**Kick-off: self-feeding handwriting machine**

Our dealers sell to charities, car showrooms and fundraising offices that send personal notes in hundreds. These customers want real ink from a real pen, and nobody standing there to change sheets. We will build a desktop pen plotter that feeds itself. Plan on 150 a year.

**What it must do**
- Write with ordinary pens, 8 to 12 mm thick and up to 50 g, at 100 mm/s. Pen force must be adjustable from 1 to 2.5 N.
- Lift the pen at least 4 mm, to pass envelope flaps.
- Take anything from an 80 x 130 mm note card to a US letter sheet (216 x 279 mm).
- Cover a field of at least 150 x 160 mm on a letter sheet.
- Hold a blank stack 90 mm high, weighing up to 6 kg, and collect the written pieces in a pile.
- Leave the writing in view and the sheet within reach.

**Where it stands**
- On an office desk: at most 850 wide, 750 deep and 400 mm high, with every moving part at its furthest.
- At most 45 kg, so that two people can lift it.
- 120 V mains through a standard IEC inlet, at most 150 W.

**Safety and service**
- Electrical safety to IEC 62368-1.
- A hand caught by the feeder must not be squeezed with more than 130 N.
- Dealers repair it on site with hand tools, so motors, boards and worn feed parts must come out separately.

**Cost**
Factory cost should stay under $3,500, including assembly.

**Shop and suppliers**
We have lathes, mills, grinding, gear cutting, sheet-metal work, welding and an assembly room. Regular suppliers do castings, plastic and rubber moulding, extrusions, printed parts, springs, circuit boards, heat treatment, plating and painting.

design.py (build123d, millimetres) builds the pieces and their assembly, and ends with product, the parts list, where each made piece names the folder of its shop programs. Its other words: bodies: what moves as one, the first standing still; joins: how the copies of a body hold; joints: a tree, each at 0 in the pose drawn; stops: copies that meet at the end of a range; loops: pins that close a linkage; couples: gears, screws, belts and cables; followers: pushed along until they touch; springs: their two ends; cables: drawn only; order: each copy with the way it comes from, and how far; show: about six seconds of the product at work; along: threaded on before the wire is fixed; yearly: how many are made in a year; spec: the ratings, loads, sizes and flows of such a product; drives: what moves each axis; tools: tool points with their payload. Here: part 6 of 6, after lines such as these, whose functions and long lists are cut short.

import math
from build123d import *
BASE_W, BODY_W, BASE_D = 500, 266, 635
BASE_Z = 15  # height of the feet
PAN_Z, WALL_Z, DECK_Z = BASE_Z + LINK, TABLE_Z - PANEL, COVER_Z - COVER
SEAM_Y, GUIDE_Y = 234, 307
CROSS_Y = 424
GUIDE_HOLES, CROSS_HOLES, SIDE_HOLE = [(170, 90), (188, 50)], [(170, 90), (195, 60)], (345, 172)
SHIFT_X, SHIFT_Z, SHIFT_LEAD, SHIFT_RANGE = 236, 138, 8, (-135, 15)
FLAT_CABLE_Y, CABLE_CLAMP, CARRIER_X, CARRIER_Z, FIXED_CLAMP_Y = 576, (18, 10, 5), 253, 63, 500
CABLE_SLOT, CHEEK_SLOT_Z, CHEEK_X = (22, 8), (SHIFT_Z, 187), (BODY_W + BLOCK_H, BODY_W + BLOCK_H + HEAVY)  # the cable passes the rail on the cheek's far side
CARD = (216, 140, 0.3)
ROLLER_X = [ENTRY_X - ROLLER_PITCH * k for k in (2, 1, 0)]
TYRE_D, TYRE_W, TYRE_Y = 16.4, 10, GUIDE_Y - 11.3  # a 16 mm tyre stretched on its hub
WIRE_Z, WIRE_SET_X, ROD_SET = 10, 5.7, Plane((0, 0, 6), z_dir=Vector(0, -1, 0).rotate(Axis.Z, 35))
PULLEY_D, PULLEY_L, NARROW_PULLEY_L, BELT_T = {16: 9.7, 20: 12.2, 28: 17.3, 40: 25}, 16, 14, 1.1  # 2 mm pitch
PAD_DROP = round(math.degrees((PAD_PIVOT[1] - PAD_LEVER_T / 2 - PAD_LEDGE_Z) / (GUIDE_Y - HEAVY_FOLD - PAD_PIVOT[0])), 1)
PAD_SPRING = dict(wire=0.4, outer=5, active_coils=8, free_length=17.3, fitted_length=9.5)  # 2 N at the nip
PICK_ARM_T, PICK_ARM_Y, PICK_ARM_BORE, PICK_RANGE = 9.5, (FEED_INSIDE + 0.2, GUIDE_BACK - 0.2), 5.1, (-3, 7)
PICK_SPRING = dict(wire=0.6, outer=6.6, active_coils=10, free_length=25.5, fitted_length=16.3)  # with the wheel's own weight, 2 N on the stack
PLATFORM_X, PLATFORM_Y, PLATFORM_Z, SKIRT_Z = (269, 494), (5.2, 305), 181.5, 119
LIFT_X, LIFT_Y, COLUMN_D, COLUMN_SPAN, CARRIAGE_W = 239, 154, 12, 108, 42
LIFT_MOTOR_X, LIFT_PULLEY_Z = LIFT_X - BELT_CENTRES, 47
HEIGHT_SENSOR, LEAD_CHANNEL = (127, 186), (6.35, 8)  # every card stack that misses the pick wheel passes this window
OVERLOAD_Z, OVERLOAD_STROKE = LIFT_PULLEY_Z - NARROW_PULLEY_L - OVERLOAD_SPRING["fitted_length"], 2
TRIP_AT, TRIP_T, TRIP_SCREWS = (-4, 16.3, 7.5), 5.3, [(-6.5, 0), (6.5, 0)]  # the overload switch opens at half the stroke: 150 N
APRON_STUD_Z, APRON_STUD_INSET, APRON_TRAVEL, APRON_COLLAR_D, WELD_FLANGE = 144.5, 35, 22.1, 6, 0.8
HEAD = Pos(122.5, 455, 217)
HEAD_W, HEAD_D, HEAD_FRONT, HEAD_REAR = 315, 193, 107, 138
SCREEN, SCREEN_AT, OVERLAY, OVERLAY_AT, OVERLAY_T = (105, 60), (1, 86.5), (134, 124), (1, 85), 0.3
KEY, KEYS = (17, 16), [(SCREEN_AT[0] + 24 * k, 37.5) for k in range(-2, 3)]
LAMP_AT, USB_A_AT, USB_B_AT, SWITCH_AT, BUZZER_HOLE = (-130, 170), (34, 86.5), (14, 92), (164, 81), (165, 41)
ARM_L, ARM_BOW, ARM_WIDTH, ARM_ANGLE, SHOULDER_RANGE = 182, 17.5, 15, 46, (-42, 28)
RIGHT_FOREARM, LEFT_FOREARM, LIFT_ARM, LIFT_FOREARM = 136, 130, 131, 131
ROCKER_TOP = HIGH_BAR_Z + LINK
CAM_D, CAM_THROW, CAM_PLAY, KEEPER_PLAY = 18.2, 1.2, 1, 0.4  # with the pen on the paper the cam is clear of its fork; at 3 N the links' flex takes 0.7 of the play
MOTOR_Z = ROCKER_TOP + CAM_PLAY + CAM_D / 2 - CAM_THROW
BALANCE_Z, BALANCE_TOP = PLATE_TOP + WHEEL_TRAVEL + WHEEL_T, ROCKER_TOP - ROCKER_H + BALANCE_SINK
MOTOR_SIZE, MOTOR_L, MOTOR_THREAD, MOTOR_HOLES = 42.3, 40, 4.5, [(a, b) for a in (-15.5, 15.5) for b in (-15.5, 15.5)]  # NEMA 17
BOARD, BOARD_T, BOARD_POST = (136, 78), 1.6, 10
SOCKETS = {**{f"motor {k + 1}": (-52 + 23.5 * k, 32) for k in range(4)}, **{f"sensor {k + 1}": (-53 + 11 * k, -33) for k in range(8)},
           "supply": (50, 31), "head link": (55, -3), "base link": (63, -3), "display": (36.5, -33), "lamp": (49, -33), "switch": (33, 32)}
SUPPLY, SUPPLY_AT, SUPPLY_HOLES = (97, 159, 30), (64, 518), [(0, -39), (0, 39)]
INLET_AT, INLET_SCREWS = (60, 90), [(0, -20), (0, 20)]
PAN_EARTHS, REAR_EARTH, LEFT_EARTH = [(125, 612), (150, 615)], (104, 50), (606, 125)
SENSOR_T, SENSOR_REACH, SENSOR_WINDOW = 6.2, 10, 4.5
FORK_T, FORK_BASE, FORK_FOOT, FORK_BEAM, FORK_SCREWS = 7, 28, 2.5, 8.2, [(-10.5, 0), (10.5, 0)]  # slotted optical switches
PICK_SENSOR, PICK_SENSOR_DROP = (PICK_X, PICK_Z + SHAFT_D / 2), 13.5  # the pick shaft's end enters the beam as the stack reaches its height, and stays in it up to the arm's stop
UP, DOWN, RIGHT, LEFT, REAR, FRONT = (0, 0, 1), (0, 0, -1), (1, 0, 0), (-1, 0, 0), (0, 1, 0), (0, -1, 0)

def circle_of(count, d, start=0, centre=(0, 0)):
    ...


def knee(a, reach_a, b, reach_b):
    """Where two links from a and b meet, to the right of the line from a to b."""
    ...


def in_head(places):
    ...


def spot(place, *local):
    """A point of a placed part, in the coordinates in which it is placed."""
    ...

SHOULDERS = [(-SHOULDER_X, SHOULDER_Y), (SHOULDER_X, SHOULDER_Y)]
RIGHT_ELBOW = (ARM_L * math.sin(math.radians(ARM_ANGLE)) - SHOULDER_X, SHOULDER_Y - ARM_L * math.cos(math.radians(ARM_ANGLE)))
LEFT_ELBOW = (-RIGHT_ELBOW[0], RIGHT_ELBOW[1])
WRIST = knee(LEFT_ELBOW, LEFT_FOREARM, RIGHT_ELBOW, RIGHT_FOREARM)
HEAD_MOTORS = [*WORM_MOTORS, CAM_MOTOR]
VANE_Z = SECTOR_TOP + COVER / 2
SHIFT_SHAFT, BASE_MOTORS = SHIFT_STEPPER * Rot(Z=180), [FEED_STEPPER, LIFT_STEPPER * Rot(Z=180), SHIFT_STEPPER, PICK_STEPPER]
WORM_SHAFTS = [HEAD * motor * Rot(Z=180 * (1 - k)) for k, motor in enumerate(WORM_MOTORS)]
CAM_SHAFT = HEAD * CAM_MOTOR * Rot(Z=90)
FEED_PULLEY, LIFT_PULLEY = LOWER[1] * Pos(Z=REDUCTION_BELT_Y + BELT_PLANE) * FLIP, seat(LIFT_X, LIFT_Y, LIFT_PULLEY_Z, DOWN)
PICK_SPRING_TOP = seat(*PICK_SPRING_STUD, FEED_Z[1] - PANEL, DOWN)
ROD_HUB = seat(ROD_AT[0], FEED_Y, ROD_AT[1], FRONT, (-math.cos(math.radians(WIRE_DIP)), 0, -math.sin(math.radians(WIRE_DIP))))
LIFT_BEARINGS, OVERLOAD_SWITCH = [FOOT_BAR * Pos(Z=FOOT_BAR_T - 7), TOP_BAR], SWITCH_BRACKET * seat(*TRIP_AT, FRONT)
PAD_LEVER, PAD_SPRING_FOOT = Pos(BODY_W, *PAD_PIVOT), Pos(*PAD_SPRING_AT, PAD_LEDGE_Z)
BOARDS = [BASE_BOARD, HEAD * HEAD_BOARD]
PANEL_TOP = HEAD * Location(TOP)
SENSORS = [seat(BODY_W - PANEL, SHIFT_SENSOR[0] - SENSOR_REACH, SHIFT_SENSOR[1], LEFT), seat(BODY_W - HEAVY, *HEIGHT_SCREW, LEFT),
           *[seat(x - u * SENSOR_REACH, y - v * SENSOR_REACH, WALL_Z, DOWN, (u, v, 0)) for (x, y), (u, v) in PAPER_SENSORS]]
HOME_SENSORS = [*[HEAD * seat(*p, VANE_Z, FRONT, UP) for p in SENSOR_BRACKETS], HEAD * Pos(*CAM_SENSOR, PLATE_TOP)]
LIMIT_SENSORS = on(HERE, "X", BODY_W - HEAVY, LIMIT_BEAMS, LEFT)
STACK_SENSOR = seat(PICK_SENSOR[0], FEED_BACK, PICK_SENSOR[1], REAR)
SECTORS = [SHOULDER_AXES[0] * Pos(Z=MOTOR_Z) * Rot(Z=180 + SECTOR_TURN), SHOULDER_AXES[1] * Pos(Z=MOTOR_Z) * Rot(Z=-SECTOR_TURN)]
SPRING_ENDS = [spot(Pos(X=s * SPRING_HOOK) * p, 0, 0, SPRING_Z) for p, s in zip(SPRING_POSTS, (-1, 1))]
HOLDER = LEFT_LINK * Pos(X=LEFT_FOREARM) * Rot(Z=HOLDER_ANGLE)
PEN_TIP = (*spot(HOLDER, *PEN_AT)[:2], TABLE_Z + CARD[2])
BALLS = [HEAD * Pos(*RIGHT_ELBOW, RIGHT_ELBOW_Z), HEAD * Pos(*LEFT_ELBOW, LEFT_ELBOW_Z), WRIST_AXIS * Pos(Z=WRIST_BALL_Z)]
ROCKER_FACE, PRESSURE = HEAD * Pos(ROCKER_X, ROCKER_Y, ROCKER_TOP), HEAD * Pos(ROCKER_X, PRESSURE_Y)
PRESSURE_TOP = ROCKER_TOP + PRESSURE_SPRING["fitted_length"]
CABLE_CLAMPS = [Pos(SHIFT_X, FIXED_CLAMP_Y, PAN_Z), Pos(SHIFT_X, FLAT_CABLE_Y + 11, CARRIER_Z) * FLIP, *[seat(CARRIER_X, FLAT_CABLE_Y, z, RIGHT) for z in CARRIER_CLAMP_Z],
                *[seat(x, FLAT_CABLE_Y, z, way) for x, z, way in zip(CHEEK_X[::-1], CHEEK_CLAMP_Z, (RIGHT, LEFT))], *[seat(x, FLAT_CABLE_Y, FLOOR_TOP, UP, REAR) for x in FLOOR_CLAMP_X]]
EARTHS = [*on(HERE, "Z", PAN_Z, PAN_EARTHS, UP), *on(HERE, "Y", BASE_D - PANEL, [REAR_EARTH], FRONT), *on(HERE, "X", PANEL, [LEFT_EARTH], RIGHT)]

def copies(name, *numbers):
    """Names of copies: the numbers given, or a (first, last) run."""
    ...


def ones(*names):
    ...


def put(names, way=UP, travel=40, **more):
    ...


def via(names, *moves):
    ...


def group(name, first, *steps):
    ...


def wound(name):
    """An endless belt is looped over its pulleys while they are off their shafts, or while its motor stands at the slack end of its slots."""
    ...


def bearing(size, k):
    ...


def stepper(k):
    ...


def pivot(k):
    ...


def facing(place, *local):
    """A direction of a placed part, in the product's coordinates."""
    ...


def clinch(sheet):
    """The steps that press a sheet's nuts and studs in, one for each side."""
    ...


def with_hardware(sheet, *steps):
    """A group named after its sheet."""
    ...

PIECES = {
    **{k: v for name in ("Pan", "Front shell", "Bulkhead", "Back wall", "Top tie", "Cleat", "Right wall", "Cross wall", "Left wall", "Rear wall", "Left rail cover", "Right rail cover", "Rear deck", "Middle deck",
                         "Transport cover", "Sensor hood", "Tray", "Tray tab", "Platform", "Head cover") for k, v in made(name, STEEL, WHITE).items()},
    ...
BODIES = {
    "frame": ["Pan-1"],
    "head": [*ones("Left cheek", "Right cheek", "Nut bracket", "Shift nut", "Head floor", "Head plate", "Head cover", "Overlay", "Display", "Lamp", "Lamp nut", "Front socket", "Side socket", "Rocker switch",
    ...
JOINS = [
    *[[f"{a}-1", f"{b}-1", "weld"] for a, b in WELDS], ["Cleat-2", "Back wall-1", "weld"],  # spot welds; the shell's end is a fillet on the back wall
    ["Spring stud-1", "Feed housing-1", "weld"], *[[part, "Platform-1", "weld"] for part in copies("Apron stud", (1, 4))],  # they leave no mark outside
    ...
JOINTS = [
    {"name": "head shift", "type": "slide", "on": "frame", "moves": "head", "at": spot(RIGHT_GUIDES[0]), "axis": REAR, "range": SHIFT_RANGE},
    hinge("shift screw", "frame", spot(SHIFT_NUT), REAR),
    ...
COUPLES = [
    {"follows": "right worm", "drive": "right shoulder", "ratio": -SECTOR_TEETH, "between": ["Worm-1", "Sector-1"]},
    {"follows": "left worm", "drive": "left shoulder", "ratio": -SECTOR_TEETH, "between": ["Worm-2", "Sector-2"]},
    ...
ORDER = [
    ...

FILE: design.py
    with_hardware("Switch bracket", put("Overload switch-1", FRONT, 10), put(copies("Switch screw", 1, 2), FRONT, 12)), put("@switch bracket", UP, 190), put(copies("Foot bar screw", (1, 4)), UP, 15),
    put(copies("Column", 1, 2), UP, 190), put("Spring seat-1", UP, 190), put("Overload spring-1", UP, 190),
    group("lead screw", "Elevator screw-1", put("Elevator pulley-1", DOWN), put("Pulley set screw-10", RIGHT, 10)), put("@lead screw", UP, 190), via(copies("Motor pillar", (1, 4)), (0, 0, 10), (-40, 0, 0), (0, 0, 170)),
    group("elevator motor", stepper(5), put("Small pulley-6", DOWN), put("Pulley set screw-6", RIGHT, 10)), via("@elevator motor", (0, 0, 30), (-40, 0, 0), (0, 0, 140)), wound("Reduction belt-2"),
    put(copies("Pillar screw", (1, 4)), DOWN, 45), put("@carriage", UP, 80), via("Limit vane-1", (-100, 0, 0), (0, 0, 70)), put(copies("Limit vane screw", 1, 2), LEFT, 10),
    put("Height sensor screw-1", RIGHT, 15), put(copies("Sensor", 1, 2), LEFT, 12), put(copies("Sensor nut", 1, 2), LEFT, 6),
    group("top bar", "Elevator bar-1", put(bearing(608, 6), DOWN)), put("@top bar"), put(copies("Top bar screw", (1, 3)), RIGHT, 15), put(copies("Tie screw", 1, 2)),
    put(ones("Front platform arm", "Rear platform arm")), put(copies("Platform arm screw", (1, 4))),
    with_hardware("Platform", put(copies("Apron stud", 1, 2), REAR, 15), put(copies("Apron stud", 3, 4), LEFT, 15), put("Back stop-1", RIGHT), put(copies("Back stop screw", 1, 2), RIGHT),
                  *[put(names, way, 15) for apron, way, pair in (("Side apron-1", LEFT, (3, 4)), ("Front apron-1", REAR, (1, 2))) for names in (apron, copies("Apron collar", pair), copies("Apron nut", pair))]),
    put("@platform", UP, 130),
    put(["Platform front screw-1", *copies("Platform screw", 1, 2)]),

    with_hardware("Left wall", put("Left cover post-1", RIGHT), put("Toothed washer-4", RIGHT), put("Earth nut-4", RIGHT)), put("@left wall", LEFT), put(copies("Left wall screw", (1, 3)), LEFT, 10),
    put(["Left rail-1", *copies("Guide block", 1, 2)], LEFT), put(copies("Left rail screw", (1, 6)), LEFT, 15),
    put(["Right rail-1", *copies("Guide block", 3, 4)], RIGHT), put(copies("Right rail screw", (1, 4)), RIGHT, 15),
    with_hardware("Left cheek"), put("@left cheek", LEFT), put(copies("Guide block screw", (1, 8)), LEFT, 10),
    with_hardware("Right cheek", put([*copies("Cheek grommet", 1, 2), "Cable clamp-5"], RIGHT, 10), put("Cable clamp-6", LEFT, 10)),
    put("@right cheek", RIGHT), put(copies("Guide block screw", (9, 16)), RIGHT, 10), put(copies("Nut bracket screw", 1, 2), RIGHT, 15),
    with_hardware("Rear wall", put("Mains inlet-1", REAR), put(copies("Inlet screw", 1, 2), REAR, 10), put("Toothed washer-3", FRONT), put("Earth nut-3", FRONT)),
    put("@rear wall", REAR), put(copies("Rear wall screw", 1, 2), REAR, 10),
    put("Left rail cover-1", LEFT), put(["Post screw-1", *copies("Left cover screw", (1, 3))], LEFT, 12), put("Right rail cover-1", RIGHT), put(copies("Right cover screw", 1, 2), RIGHT, 12),

    with_hardware("Writing plate", put(copies("Sensor", 3, 4), DOWN), put(copies("Sensor nut", 3, 4), DOWN)),
    put("@writing plate"), put(copies("Plate screw", 1, 2), FRONT, 10),
    group("upper roller", "Roller hub-4", put("Entry tyre-1", REAR, 15)),
    group("separator roller", "Separator hub-1", put("Clutch-2", REAR), put("Separator tyre-1", FRONT)),
    group("pick wheel", "Pick hub-1", put("Clutch-1", REAR), put("Pick tyre-1", FRONT)),
    group("guides", "Rod hub-1", put("Guide wire-1", facing(ROD_HUB, 1, 0, 0), 10), put("Wire set screw-1", FRONT, 10)),
    with_hardware("Feed cheek"),
    group("feed head", "Feed housing-1", *clinch("Feed housing-1"), put("Spring stud-1", DOWN), put("@feed cheek", FRONT), put(copies("Bush", 7, 8), FRONT, 10), put(copies("Bush", 9, 10), REAR, 10),
          put("@upper roller", DOWN), put("@separator roller", DOWN), put("Pick spring-1", DOWN), put("Pick arm-1", DOWN), put(ones("Separator pulley", "Pick pulley"), DOWN), wound("Pick belt-1"),
          put("Guide rod-1", FRONT, 45), put("Rod nut-1", REAR, 8), put(ones("Upper shaft", "Separator shaft", "Pick shaft"), REAR, 80),
          put(["Hub set screw-4", "Separator set screw-1", "Pulley set screw-11"], DOWN, 10), put("Small pulley-8", REAR, 20), put("Pulley set screw-8", DOWN, 10),
          put("Pick sensor-1", REAR, 15), put(copies("Sensor nut", 5, 6), REAR, 10),
          put("@guides", FRONT, 275), put("Rod set screw-1", facing(ROD_HUB, *ROD_SET.z_dir), 10), put("End block-1", RIGHT), put(copies("End block screw", 1, 2), REAR, 12), put("Guard spacer-1", FRONT), put("Curl guard-1", FRONT), put("Guard screw-1", FRONT),
          put("Clip-5", UP, 10), put("@pick wheel", FRONT, 25), put("Clip-4", UP, 10)),
    put("@feed head", UP, 60), put("Cheek screw-1", FRONT, 10), put(copies("Housing washer", 1, 2), REAR, 10), put(copies("Housing nut", 1, 2), REAR, 10), wound("Separator belt-1"),
    put("Rear deck-1", REAR, 230), put("Deck screw-1", LEFT, 10), put("Deck screw-2", RIGHT, 10), put(copies("Toothed washer", 5, 6), REAR, 10), put(copies("Deck screw", 3, 4), REAR, 10),
    put("Middle deck-1"), put(copies("Deck knob", 1, 2)),
    put("Transport cover-1", UP, 60), put("Transport cover screw-1", LEFT, 10), put("Post screw-2", RIGHT, 10), put("Sensor hood-1", REAR, 80), put(copies("Hood nut", 1, 2), REAR, 10),

    with_hardware("Head floor", put([*copies("Plate post", (1, 4)), *copies("Board post", (5, 8))], DOWN), put(["Floor grommet-1", *copies("Cable clamp", 7, 8)]),
                  put(copies("Floor hinge", 1, 2), DOWN, 10), put(copies("Hinge screw", (1, 4)), DOWN, 10)),
    put("@head floor"), put(copies("Floor screw", (1, 5))),
    put("Drive board-2"), put(copies("Board screw", (5, 8))),
    *[group(f"housing {k}", f"Shoulder housing-{k}", put(bearing(608, 2 * k - 1)), put([f"Distance ring-{k}", f"Preload sleeve-{k}"]), put(bearing(608, 2 * k))) for k in (1, 2)],
    *[group(f"arm {k}", f"Arm-{k}", put(f"{side} elbow post-1", DOWN, 15), put(f"Shoulder shaft-{k}", under, 65), put(copies("Arm screw", (4 * k - 3, 4 * k)), over, 12))
      for k, side, under, over in ((1, "Right", DOWN, UP), (2, "Left", UP, DOWN))],

    *[group(f"motor {k}", f"Motor bracket-{k}", *clinch(f"Motor bracket-{k}"), put(stepper(k), facing(shaft, 0, 0, -1), 30), put(copies("Motor screw", (4 * k - 3, 4 * k)), facing(shaft, 0, 0, 1), 10),
            put(wheel, facing(shaft, 0, 0, 1), 25), put(screw, facing(shaft, 1, 0, 0), 10), *more)
      for k, shaft, wheel, screw, more in zip((1, 2, 3), (*WORM_SHAFTS, CAM_SHAFT), ("Coupling-1", "Coupling-2", "Cam-1"), ("Coupling screw-1", "Coupling screw-3", "Cam set screw-1"),
                                              ([], [], [put("Cam vane-1", LEFT, 10), put(copies("Cam vane screw", 1, 2), LEFT, 10)]))],
    *[group(f"worm {k}", f"Worm-{k}", put(bearing(626, 2 * k - 1), REAR, 20), put(bearing(626, 2 * k), FRONT, 10)) for k in (1, 2)],
    *[group(f"worm block {k}", f"Worm block-{k}", put(f"@worm {k}", FRONT, 70), put(f"Worm cap-{2 * k - 1}", REAR, 15), put(f"Worm cap-{2 * k}", FRONT, 10),
            put(copies("Worm cap screw", 4 * k - 3, 4 * k - 2), REAR, 10), put(copies("Worm cap screw", 4 * k - 1, 4 * k), FRONT, 10)) for k in (1, 2)],
    *[group(f"home sensor {k}", f"Sensor bracket-{k}", *clinch(f"Sensor bracket-{k}"), put(f"Home sensor-{k}", FRONT, 10), put(copies("Sensor screw", 2 * k - 1, 2 * k), FRONT, 10)) for k in (1, 2)],
    group("pressure screw", "Pressure stud-1", put("Pressure wheel-1", DOWN, 15)),
    group("elbow block", "Elbow block-1", put(pivot(1)), put("Elbow block dowel-1", DOWN)),
    with_hardware("Right forearm", put(bearing(684, 2), DOWN), put(bearing(684, 1), DOWN), put("@elbow block"), put("Elbow block screw-1")),
    group("forearms", "Left forearm-1", put(pivot(2)), put("Pen holder-1", DOWN), put("Holder screw-1"), put("Wrist screw-1", DOWN, 45), put("Shim-1"), put("@right forearm"), put("Wrist sleeve-1")),
    group("lower bar", "Lower lift bar-1", put(pivot(3))), group("upper bar", "Upper lift bar-1", put("Peg-1", DOWN)),
    *[group(f"{level.lower()} half", f"{level} lift half-1", put(bearing(624, k), way), put(bearing(624, k + 2), way)) for k, level, way in ((1, "Lower", DOWN), (2, "Upper", UP))],
    *[group(f"post {k}", f"Rocker post-{k}", put(f"Bush-{10 + k}", way, 10)) for k, way in ((1, RIGHT), (2, LEFT))],
    group("rocker", "Rocker-1", put("Rocker pin-1", LEFT), put("@post 1", LEFT, 15), put("@post 2", RIGHT, 15)),
    group("lift lever", "@lower bar", put("Lift elbow screw-1", DOWN), put("Lift spacer-5"), put("@lower half"), put("Lift spacer-6", DOWN), put("Lift shoulder screw-1", DOWN), put(copies("Lift spacer", 1, 3)),
          put("@upper bar"), put("@rocker"), put(copies("Lift spacer", 2, 4)), put("@upper half"), put(copies("Lift half screw", 1, 2), DOWN), put(copies("Shim", 2, 3)), put(copies("Lever nut", 1, 2))),
    group("wrist disc", "Wrist disc-1", put("Insert-1")),
    group("mechanism", "Head plate-1", put("@housing 1"), put("@housing 2"), put(copies("Housing screw", (1, 6))), put("Home sensor-3"), put(copies("Sensor screw", 5, 6)),
          put("@pressure screw"), put("Balance spring-1", UP, 65),
          put("@arm 1", DOWN, 65), put("@arm 2", DOWN, 65), put(copies("Sector", 1, 2)),
          *[put(f"Sector set screw-{k + 1}", facing(p, -1, 0, 0), 10) for k, p in enumerate(SECTORS)], put(copies("Shoulder vane", 1, 2)), put(copies("Preload screw", 1, 2)),
          *[put(copies(name, 1, 2)) for name in ("Short spacer", "Hook bush", "Hook washer", "Spring post")], put("@worm block 1", LEFT), put("@worm block 2", RIGHT),
          put(copies("Worm block dowel", (1, 4)), DOWN, 12), put(copies("Worm block screw", (1, 4)), DOWN, 16),
          put("@home sensor 1", REAR, 8), put("@home sensor 2", REAR, 8), put(copies("Sensor bracket screw", (1, 4))),
          put("@motor 1", REAR, 45), put("@motor 2", REAR, 45), put("Coupling screw-2", LEFT, 10), put("Coupling screw-4", RIGHT, 10), put("@forearms"), put(ones("Right elbow screw", "Left elbow screw")),
          put("@lift lever", UP, 70), put(copies("Rocker post screw", (1, 4)), DOWN), put("@wrist disc"), put("@motor 3"), put(copies("Bracket screw", (1, 6)), DOWN),
          put("Cam keeper-1"), put(copies("Keeper screw", 1, 2)),
          put("Pressure spring-1"), put("Pressure nut-1"), put("Backlash spring-1", UP, 20)),
    put("@mechanism", UP, 60), put(copies("Head plate screw", (1, 4))),
    group("head cover", "Head cover-1", put(copies("Cover hinge", 1, 2), DOWN, 25), put(copies("Display post", (1, 4)), facing(PANEL_TOP, 0, 0, 1), 10), put("Display-1", facing(PANEL_TOP, 0, 0, -1), 20),
          put(copies("Display screw", (1, 4)), facing(PANEL_TOP, 0, 0, -1), 10), put(ones("Overlay", "Lamp"), facing(PANEL_TOP, 0, 0, 1), 25), put(copies("Key", (1, 5)), facing(PANEL_TOP, 0, 0, 1), 10),
          put("Lamp nut-1", facing(PANEL_TOP, 0, 0, -1), 25), put("Front socket-1", FRONT, 25), put(ones("Side socket", "Rocker switch"), LEFT, 25)),
    put("@head cover", UP, 140), put(copies("Hinge pin", 1, 2), FRONT, 26), put(copies("Head cover screw", 1, 2), RIGHT, 10),

    with_hardware("Tray", put("Tray tab-1", REAR), put(copies("Tab screw", 1, 2), REAR)),
    put("Tray bracket-1", DOWN, 10), put(copies("Tray nut", 3, 4), DOWN, 8), put("@tray", UP, 15), put(copies("Tray nut", 1, 2), DOWN, 8),
    put("Card-1", LEFT, 230), via("Blank stack-1", (0, -90, 0), (11, 0, 0), (0, 0, 60)), put("Written stack-1"), put("Pen-1", UP, 60), put("Pen screw-1", facing(HOLDER, 0, -1, 0), 20),
]


def cable(d, finish, *runs):
    """Runs (body, corners), the corners rounded to over three diameters. Between two runs the cable hangs free."""
    through = []
    for body, corners in runs:
        points = [Vector(*c) for c in corners]
        ways = [(b - a).normalized() for a, b in zip(points, points[1:])]
        stops = [(points[0], ways[0])]
        for corner, before, after in zip(points[1:], ways, ways[1:]):
            back = 3.4 * d * math.tan(math.radians(before.get_angle(after)) / 2)
            stops += [(corner - before * back, before), (corner + after * back, after)]
        through += [[body, [round(v, 2) for v in point], [round(v, 3) for v in way]] for point, way in [*stops, (points[-1], ways[-1])]]
    return {"d": d, "finish": finish, "through": through}


def plugged(board, socket, height, pin=0):
    """The last two corners of a lead that drops from a height over the board's datum into a socket."""
    x, y = SOCKETS[socket]
    return [spot(board, x + pin, y, height), spot(board, x + pin, y, BOARD_POST + BOARD_T)]


def from_motor(motor, length):
    return [spot(motor, 0, 27, 4.5 - MOTOR_L), spot(motor, 0, 27 + length, 4.5 - MOTOR_L)]


def from_sensor(k, length):
    return [spot(SENSORS[k - 1], SENSOR_REACH, 0, SENSOR_T), spot(SENSORS[k - 1], SENSOR_REACH, 0, SENSOR_T + length)]


def from_fork(k, *reaches):
    """Corners of a lead that leaves the end of home sensor k's foot."""
    return [spot(HOME_SENSORS[k - 1], x, 0, FORK_FOOT / 2) for x in reaches]


def from_limit(k, x):
    """Corners of the lead from limit sensor k, along the front shell and back at x."""
    start, corner = (spot(LIMIT_SENSORS[k - 1], -FORK_BASE / 2 - reach, 0, FORK_FOOT / 2) for reach in (0, 8.6))
    return [start, corner, (x, *corner[1:]), (x, LIFT_Y + 40, corner[2])]


def service_loop(k):
    """Slack in lead k of the head's cover, which lets the cover be laid beside the head, plugged in and working."""
    return in_the_head(*[(x, y, 89 + 3 * k) for x, y in ((-146, 110), (-146, 35), (-108, 35), (-108, 100))])


def along_y(lane, *levels):
    return [(lane[0], y, lane[1]) for y in levels]


def in_the_head(*corners):
    return [spot(HEAD, *c) for c in corners]


def terminal(k):
    """The last two corners of a wire to the supply's screw terminal k: L, N, earth, minus, plus."""
    x, y = SUPPLY_AT[0] - 24 + 12 * k, SUPPLY_AT[1] + SUPPLY[1] / 2 - 7
    return [(x, y, INLET_AT[1]), (x, y, PAN_Z + 18)]


MOTOR_LEAD, SENSOR_LEAD, WIRE, FLAT_CABLE, GREY = 3.5, 2.5, 2, 1.2, "grey plastic"
MOTOR_LANES, SENSOR_LANES = circle_of(4, 6.4, 225, CROSS_HOLES[1]), circle_of(8, 9, -45, CROSS_HOLES[0])
ASIDE_X, BEHIND = LIFT_MOTOR_X - 35, CROSS_Y + 24  # the elevator's leads go round the far side of its motor
BASE, TOP_BOARD = BOARDS
LOOP_LOW, LOOP_HIGH, ON_CARRIER, _, OUTSIDE, INSIDE, _, ON_FLOOR = (spot(p, 0, 0, CABLE_CLAMP[2] / 2) for p in CABLE_CLAMPS)


def earth_tag(k, *way):
    """The last two corners of a wire that comes from one way to the tag under earth nut k."""
    return [tuple(a + reach * b for a, b in zip(spot(EARTHS[k - 1], 0, 0, 1.6), way)) for reach in (16, 3.5)]


# Rails.   Mains 100-240 V: C14 inlet with switch and fuse, L, N and earth to the supply, earth to its own stud in the pan.
#          Rear and left wall are bonded to a second stud, and the rear deck through toothed washers.
#          24 V 6.5 A: supply to the base board's 5 A fuse, and on through two cores of the flat cable to the head board.
#          Motor rail, 24 V 3.6 A: from the head board's 24 V through the rocker switch, back through the flat cable to the base board. The switch stops all seven drives.
#          5 V 1 A: a converter on each board, for its controller and sensors, and in the head for display, lamp and buzzer. The controller makes its own 3.3 V.
# Stop.    Each controller watches the motor rail and its drivers' fault line. When either falls it disables the drivers, drops the job's step counts and sounds the alert.
#          Closing the switch moves nothing: the drivers stay off until Start is pressed, and then pen lift, shoulders and head are homed in that order.
# Link.    The flat cable runs pin to pin from the base board's socket BASE to the head board's socket HEAD. The two sockets have TX and RX on opposite pins.
#          Its six cores are of AWG 24: the two serial lines, ground, the motor rail and twice 24 V.
# Drives.  Each stepper (1.2 A) has a DRV8825 (2.2 A peak) and a four-core lead: head board 1 to 3 the shoulders and pen lift, base board 1 to 4 feed, elevator, shift and pick.
#          The controller's state machines time the steps, up to 43 kHz an axis; display and link have a serial port each.
#          The worms and the elevator's screw lock themselves, so there are no brakes; the steppers run open loop from their home sensors.
# Inputs.  Head board 1 to 3: the vanes of both shoulders and the cam. Base board 1 to 8: elevator low and high, paper arrival and exit, pick arm, head home, stack height, overload.
#          Each home and limit sensor is dark on one side of its edge and clear on the other, up to the hard stops, so their levels hold after a restart.
#          The keys and both USB sockets go to the display, which sends strokes to the head board; the flat cable carries the serial line on to the base board.
# Lifting. The elevator rises only while three inputs are pulled low: pick sensor clear, upper limit clear, overload switch closed. A broken lead, a dead LED or dust stops it.
#          What holds the platform back pushes the screw down on its spring. At 150 N, of which 37 N are the platform's own weight, the switch opens and the platform goes back 25.
#          It also stops if the pick wheel isn't lifted within 14 after the height sensor has seen an edge: a misplaced stack is then 3.5 under the guide rod.
#          Further down it goes only while its key is held and the lower limit is clear.
# Feeding. The pick motor runs until the sheet reaches the arrival sensor. The rollers then draw the sheet on through the two one-way clutches, and a second sheet
#          waits at the pad, 24 short of the entry nip. The written sheet is thrown out at full speed, 340 mm/s, and tips over the plate's edge into the tray.
# Pen.     For a change of pen the cam turns to PEN_SETTING; the pen is slid down to the paper and clamped there.
CABLES = [
    *[cable(WIRE, colour, ("frame", [(terminal(k)[0][0], BASE_D - 24, INLET_AT[1]), *terminal(k)])) for k, colour in enumerate(("brown plastic", "blue plastic", "green plastic"))],
    cable(WIRE, "green plastic", ("frame", [(INLET_AT[0] + 16, BASE_D - 24, INLET_AT[1] - 8), (INLET_AT[0] + 16, BASE_D - 33, INLET_AT[1] - 8), *earth_tag(1, *LEFT)])),
    cable(WIRE, "green plastic", ("frame", [*earth_tag(3, *RIGHT)[::-1], *earth_tag(2, *RIGHT)])),
    cable(WIRE, "green plastic", ("frame", [*earth_tag(4, *UP)[::-1], (PAN_EARTHS[1][0], LEFT_EARTH[0], LEFT_EARTH[1] + 16), (PAN_EARTHS[1][0], LEFT_EARTH[0], PAN_Z + 6), earth_tag(2, *FRONT)[1]])),
    *[cable(WIRE, colour, ("frame", [*terminal(k)[::-1], *plugged(BASE, "supply", 100, pin)])) for k, colour, pin in ((3, "black plastic", 2), (4, "red plastic", -2))],
    cable(MOTOR_LEAD, GREY, ("frame", [*from_motor(BASE_MOTORS[0], 31), *along_y(MOTOR_LANES[3], CROSS_Y - 35.5, BEHIND), *plugged(BASE, "motor 1", 47)])),
    cable(MOTOR_LEAD, GREY, ("frame", [*from_motor(BASE_MOTORS[1], 150), *along_y(MOTOR_LANES[2], CROSS_Y - 45, BEHIND), *plugged(BASE, "motor 2", 52)])),
    cable(MOTOR_LEAD, GREY, ("frame", [*from_motor(BASE_MOTORS[2], 25), *along_y(MOTOR_LANES[1], CROSS_Y - 45, BEHIND), *plugged(BASE, "motor 3", 43)])),
    cable(MOTOR_LEAD, GREY, ("frame", [*from_motor(BASE_MOTORS[3], 13), *along_y(GUIDE_HOLES[1], GUIDE_Y - 35.5, GUIDE_Y + 35), *along_y(MOTOR_LANES[0], CROSS_Y - 45, BEHIND), *plugged(BASE, "motor 4", 39)])),
    *[cable(SENSOR_LEAD, GREY, ("frame", [*start, *along_y(SENSOR_LANES[lane], GUIDE_Y - 32, BEHIND), *plugged(BASE, f"sensor {socket}", SENSOR_LANES[lane][1] - BASE_Z)]))
      for socket, lane, start in ((1, 5, from_limit(1, ASIDE_X - 8)), (2, 3, from_limit(2, ASIDE_X - 4)), (3, 1, from_sensor(3, 60)), (4, 4, from_sensor(4, 15)),
                                  (7, 2, [*from_sensor(2, 120), (ASIDE_X, HEIGHT_SENSOR[0], 130)]),
                                  (8, 0, [*[spot(OVERLOAD_SWITCH, x, 0, TRIP_T / 2) for x in (-9.25, -35)], (LIFT_MOTOR_X + 15, LIFT_Y + 70, PAN_Z + 5)]))],
    cable(SENSOR_LEAD, GREY, ("frame", [*[spot(STACK_SENSOR, 0, drop, FORK_T / 2) for drop in (PICK_SENSOR_DROP + 3.5, PICK_SENSOR[1] - SIDE_HOLE[1])], (278, *SIDE_HOLE), (200, *SIDE_HOLE),
                                        *along_y(SENSOR_LANES[7], CROSS_Y - 55, BEHIND), *plugged(BASE, "sensor 5", 68)])),
    cable(SENSOR_LEAD, GREY, ("frame", [*from_sensor(1, 55), *plugged(BASE, "sensor 6", 110)])),
    cable(FLAT_CABLE, "#c8c8c4 plastic", ("frame", [*plugged(BASE, "base link", 26)[::-1], (SHIFT_X, 462, 41), (SHIFT_X, 478, LOOP_LOW[2]), (SHIFT_X, FIXED_CLAMP_Y + 5, LOOP_LOW[2])]),
          ("head", [(SHIFT_X, LOOP_HIGH[1] + 5, LOOP_HIGH[2]),
                    *[(x, FLAT_CABLE_Y, z) for x, z in ((SHIFT_X, LOOP_HIGH[2]), (ON_CARRIER[0], LOOP_HIGH[2]), (ON_CARRIER[0], SHIFT_Z), (OUTSIDE[0], SHIFT_Z), (OUTSIDE[0], CHEEK_SLOT_Z[1] - 1.5),
                                                        (INSIDE[0], CHEEK_SLOT_Z[1] + 1.5), (INSIDE[0], 206), (BODY_W, 213.5), (BODY_W, ON_FLOOR[2]), (130, ON_FLOOR[2]), (95, 247))],
                    *plugged(TOP_BOARD, "head link", 30)])),
    *[cable(MOTOR_LEAD, GREY, ("head", [*from_motor(HEAD * motor, rise), *plugged(TOP_BOARD, f"motor {k + 1}", MOTOR_Z + 27 + rise)])) for k, (motor, rise) in enumerate(zip(HEAD_MOTORS, (15, 15, 19)))],
    *[cable(SENSOR_LEAD, GREY, ("head", [*from_fork(k, FORK_BASE / 2, rise), *plugged(TOP_BOARD, f"sensor {k}", VANE_Z + rise)])) for k, rise in ((1, 26), (2, 30))],
    cable(SENSOR_LEAD, GREY, ("head", [*from_fork(3, -FORK_BASE / 2, -45), *plugged(TOP_BOARD, "sensor 3", 36)])),
    *[cable(1.2, colour, ("head", [*[spot(PANEL_TOP, LAMP_AT[0] + 3 * s, LAMP_AT[1], z) for z in (-20, -36)], *service_loop(k), *plugged(TOP_BOARD, "lamp", 89 + 3 * k, 1.25 * s)]))
      for k, s, colour in ((2, -1, "red plastic"), (3, 1, "black plastic"))],
    cable(3, GREY, ("head", [spot(PANEL_TOP, -44, 110, -13), spot(PANEL_TOP, -44, 110, -24), *service_loop(4), *plugged(TOP_BOARD, "display", 101)])),
    *[cable(WIRE, "red plastic", ("head", [*in_the_head(*[(x, SWITCH_AT[0], SWITCH_AT[1] + 3.5 * s) for x in (17.1 - HEAD_W / 2, -125)]), *service_loop(k), *in_the_head((-108, 165, 89 + 3 * k)),
                                           *plugged(TOP_BOARD, "switch", 66, 3.96 * s)])) for k, s in enumerate((-1, 1))],
    cable(3, "black plastic", ("head", [*in_the_head((USB_A_AT[0], 18, USB_A_AT[1]), (USB_A_AT[0], 76, USB_A_AT[1])), spot(PANEL_TOP, USB_A_AT[0], 72, -13)])),
    cable(3, "black plastic", ("head", [*in_the_head((18 - HEAD_W / 2, *USB_B_AT), (-115, *USB_B_AT)), spot(PANEL_TOP, -85, 75, -10.3), spot(PANEL_TOP, -49, 75, -10.3)])),
    *[cable(0.3, "clear", ("head", [spot(PANEL_TOP, x, y, 0), spot(PANEL_TOP, x, y, -10), spot(PANEL_TOP, x, SCREEN_AT[1] - 28, -10)])) for x, y in KEYS],
]


def stroke(dx, dy, seconds=0.16):
    """The shoulders' move that brings the pen so far from where it is drawn, within the head."""
    bearing_of = lambda a, b: math.atan2(b[1] - a[1], b[0] - a[0])
    pen = in_head([PEN_TIP[:2]])[0]
    target, offset = (pen[0] + dx, pen[1] + dy), bearing_of(LEFT_ELBOW, WRIST) - bearing_of(LEFT_ELBOW, pen)
    left = knee(SHOULDERS[1], ARM_L, target, math.dist(LEFT_ELBOW, pen))
    wrist = circle_of(1, 2 * LEFT_FOREARM, math.degrees(bearing_of(left, target) + offset), left)[0]
    right = knee(wrist, RIGHT_FOREARM, SHOULDERS[0], ARM_L)
    turn = lambda k, new, old: round(math.degrees(bearing_of(SHOULDERS[k], new) - bearing_of(SHOULDERS[k], old)), 1)
    return {"move": {"right shoulder": turn(0, right, RIGHT_ELBOW), "left shoulder": -turn(1, left, LEFT_ELBOW)}, "seconds": seconds}


def pen(down):
    return {"move": {"pen lift": 0 if down else 180}, "seconds": 0.15}


def handwriting(x, loops):
    """A word of slanted loops, from x to the right."""
    return [stroke(x + 20 * k + dx, dy) for k in range(loops) for dx, dy in ((16, 0), (9, -16), (20, -12))]


EJECT, COAST, PICK_UP = CARD[0] - ROLLER_X[0], 12, 60  # driven to the exit nip, thrown clear of the lip, and drawn off the stack
SHOW = [
    pen(False), stroke(-70, -12, 0.5), pen(True), *handwriting(-70, 3), pen(False),
    {"move": {**stroke(-20, -12)["move"], "head shift": -45}, "seconds": 0.7}, pen(True), *handwriting(-20, 3), pen(False),
    {"move": {"paper feed": round(EJECT * 360 / (math.pi * TYRE_D)), "card": EJECT + COAST, **stroke(0, 0)["move"]}, "seconds": 0.7},
    {"move": {"sheet pick": round(PICK_UP * 360 / (math.pi * TYRE_D))}, "seconds": 0.4},
    {"move": {"elevator": -55, "pick arm": PICK_RANGE[0], "head shift": 0}, "seconds": 0.8},
]

product = {
    "name": "Handwriting machine with elevator feeder",
    "yearly": 150,
    "pieces": PIECES,
    "bodies": BODIES,
    "joins": JOINS,
    "joints": JOINTS,
    "loops": [{"type": "ball", "between": ["left arm", "left forearm"], "at": spot(BALLS[1]), "axis": UP}, {"type": "ball", "between": ["left forearm", "lift forearm"], "at": spot(BALLS[2]), "axis": UP},
              {"type": "slot", "between": ["rocker", "cam"], "at": spot(CAM_SHAFT, CAM_THROW, 0, 17), "axis": LEFT, "along": REAR}],  # the eccentric has play in its fork, so the paper carries the lowered pen
    "couples": COUPLES,
    "stops": [*[{"joint": "head shift", "at": end, "between": ["Nut bracket-1", "Right wall-1"]} for end in SHIFT_RANGE],
              *[{"joint": "pick arm", "at": end, "between": ["Pick shaft-1", "Feed housing-1"]} for end in PICK_RANGE],
              {"joint": "pad lever", "at": 0, "between": ["Separator pad-1", "Separator tyre-1"]}, {"joint": "pad lever", "at": -PAD_DROP, "between": ["Pad lever-1", "Bulkhead-1"]},
              *[{"joint": name.lower(), "at": end, "between": [f"{name}-1", f"Apron collar-{k}"]} for name, k in (("Front apron", 1), ("Side apron", 3)) for end in (0, APRON_TRAVEL)]],
    "followers": [{"joint": name.lower(), "between": [f"{name}-1", f"Platform buffer-{k}"], "toward": -1} for name, k in (("Front apron", 1), ("Side apron", 3))],
    "springs": [{"copy": "Pressure spring-1", "from": ["rocker", spot(PRESSURE, 0, 0, ROCKER_TOP)], "to": ["head", spot(PRESSURE, 0, 0, PRESSURE_TOP)]},
                {"copy": "Balance spring-1", "from": ["head", spot(PRESSURE, 0, 0, BALANCE_Z)], "to": ["rocker", spot(PRESSURE, 0, 0, BALANCE_TOP)]},
                {"copy": "Pick spring-1", "from": ["frame", spot(PICK_SPRING_TOP)], "to": ["pick arm", spot(PICK_SPRING_TOP, 0, 0, PICK_SPRING["fitted_length"])]},
                {"copy": "Pad spring-1", "from": ["frame", spot(PAD_SPRING_FOOT)], "to": ["pad lever", spot(PAD_SPRING_FOOT, 0, 0, PAD_SPRING["fitted_length"])]},
                {"copy": "Overload spring-1", "from": ["elevator screw", (LIFT_X, LIFT_Y, OVERLOAD_Z)], "to": ["elevator screw", spot(LIFT_PULLEY, 0, 0, NARROW_PULLEY_L)]},
                {"copy": "Backlash spring-1", "from": ["right arm", SPRING_ENDS[0]], "to": ["left arm", SPRING_ENDS[1]]}],
    # Ratings: the steppers give 0.2 N m at speed; worms pass 30% of it, the Tr8x8 screw 50%, the Tr12x3 screw 30%, a belt 94%
    "drives": [
        {"joint": "right shoulder", "by": stepper(1), "rated": 1, "peak": 2.4, "speed": 120},
        {"joint": "left shoulder", "by": stepper(2), "rated": 1, "peak": 2.4, "speed": 120},
        {"joint": "pen lift", "by": stepper(3), "rated": 0.2, "peak": 0.4, "speed": 3600},
        {"joint": "head shift", "by": stepper(6), "rated": 50, "peak": 78, "speed": 80},
        {"joint": "paper feed", "by": stepper(4), "rated": 0.36, "peak": 0.75, "speed": 2400},
        {"joint": "sheet pick", "by": stepper(7), "rated": 0.18, "peak": 0.37, "speed": 1800},
        {"joint": "elevator", "by": stepper(5), "rated": 150, "peak": 235, "speed": 10},
    ],
    "tools": [{"on": "Pen holder-1", "at": PEN_TIP, "payload_kg": 0.05}, {"on": "Platform-1", "at": (sum(PLATFORM_X) / 2, LIFT_Y, PLATFORM_Z), "payload_kg": 6}],
    "cables": CABLES,
    "order": ORDER,
    "show": SHOW,
    "spec": {"size": [790, 660, 360], "grams": 39000, "volts": 120, "watts": 150},
}
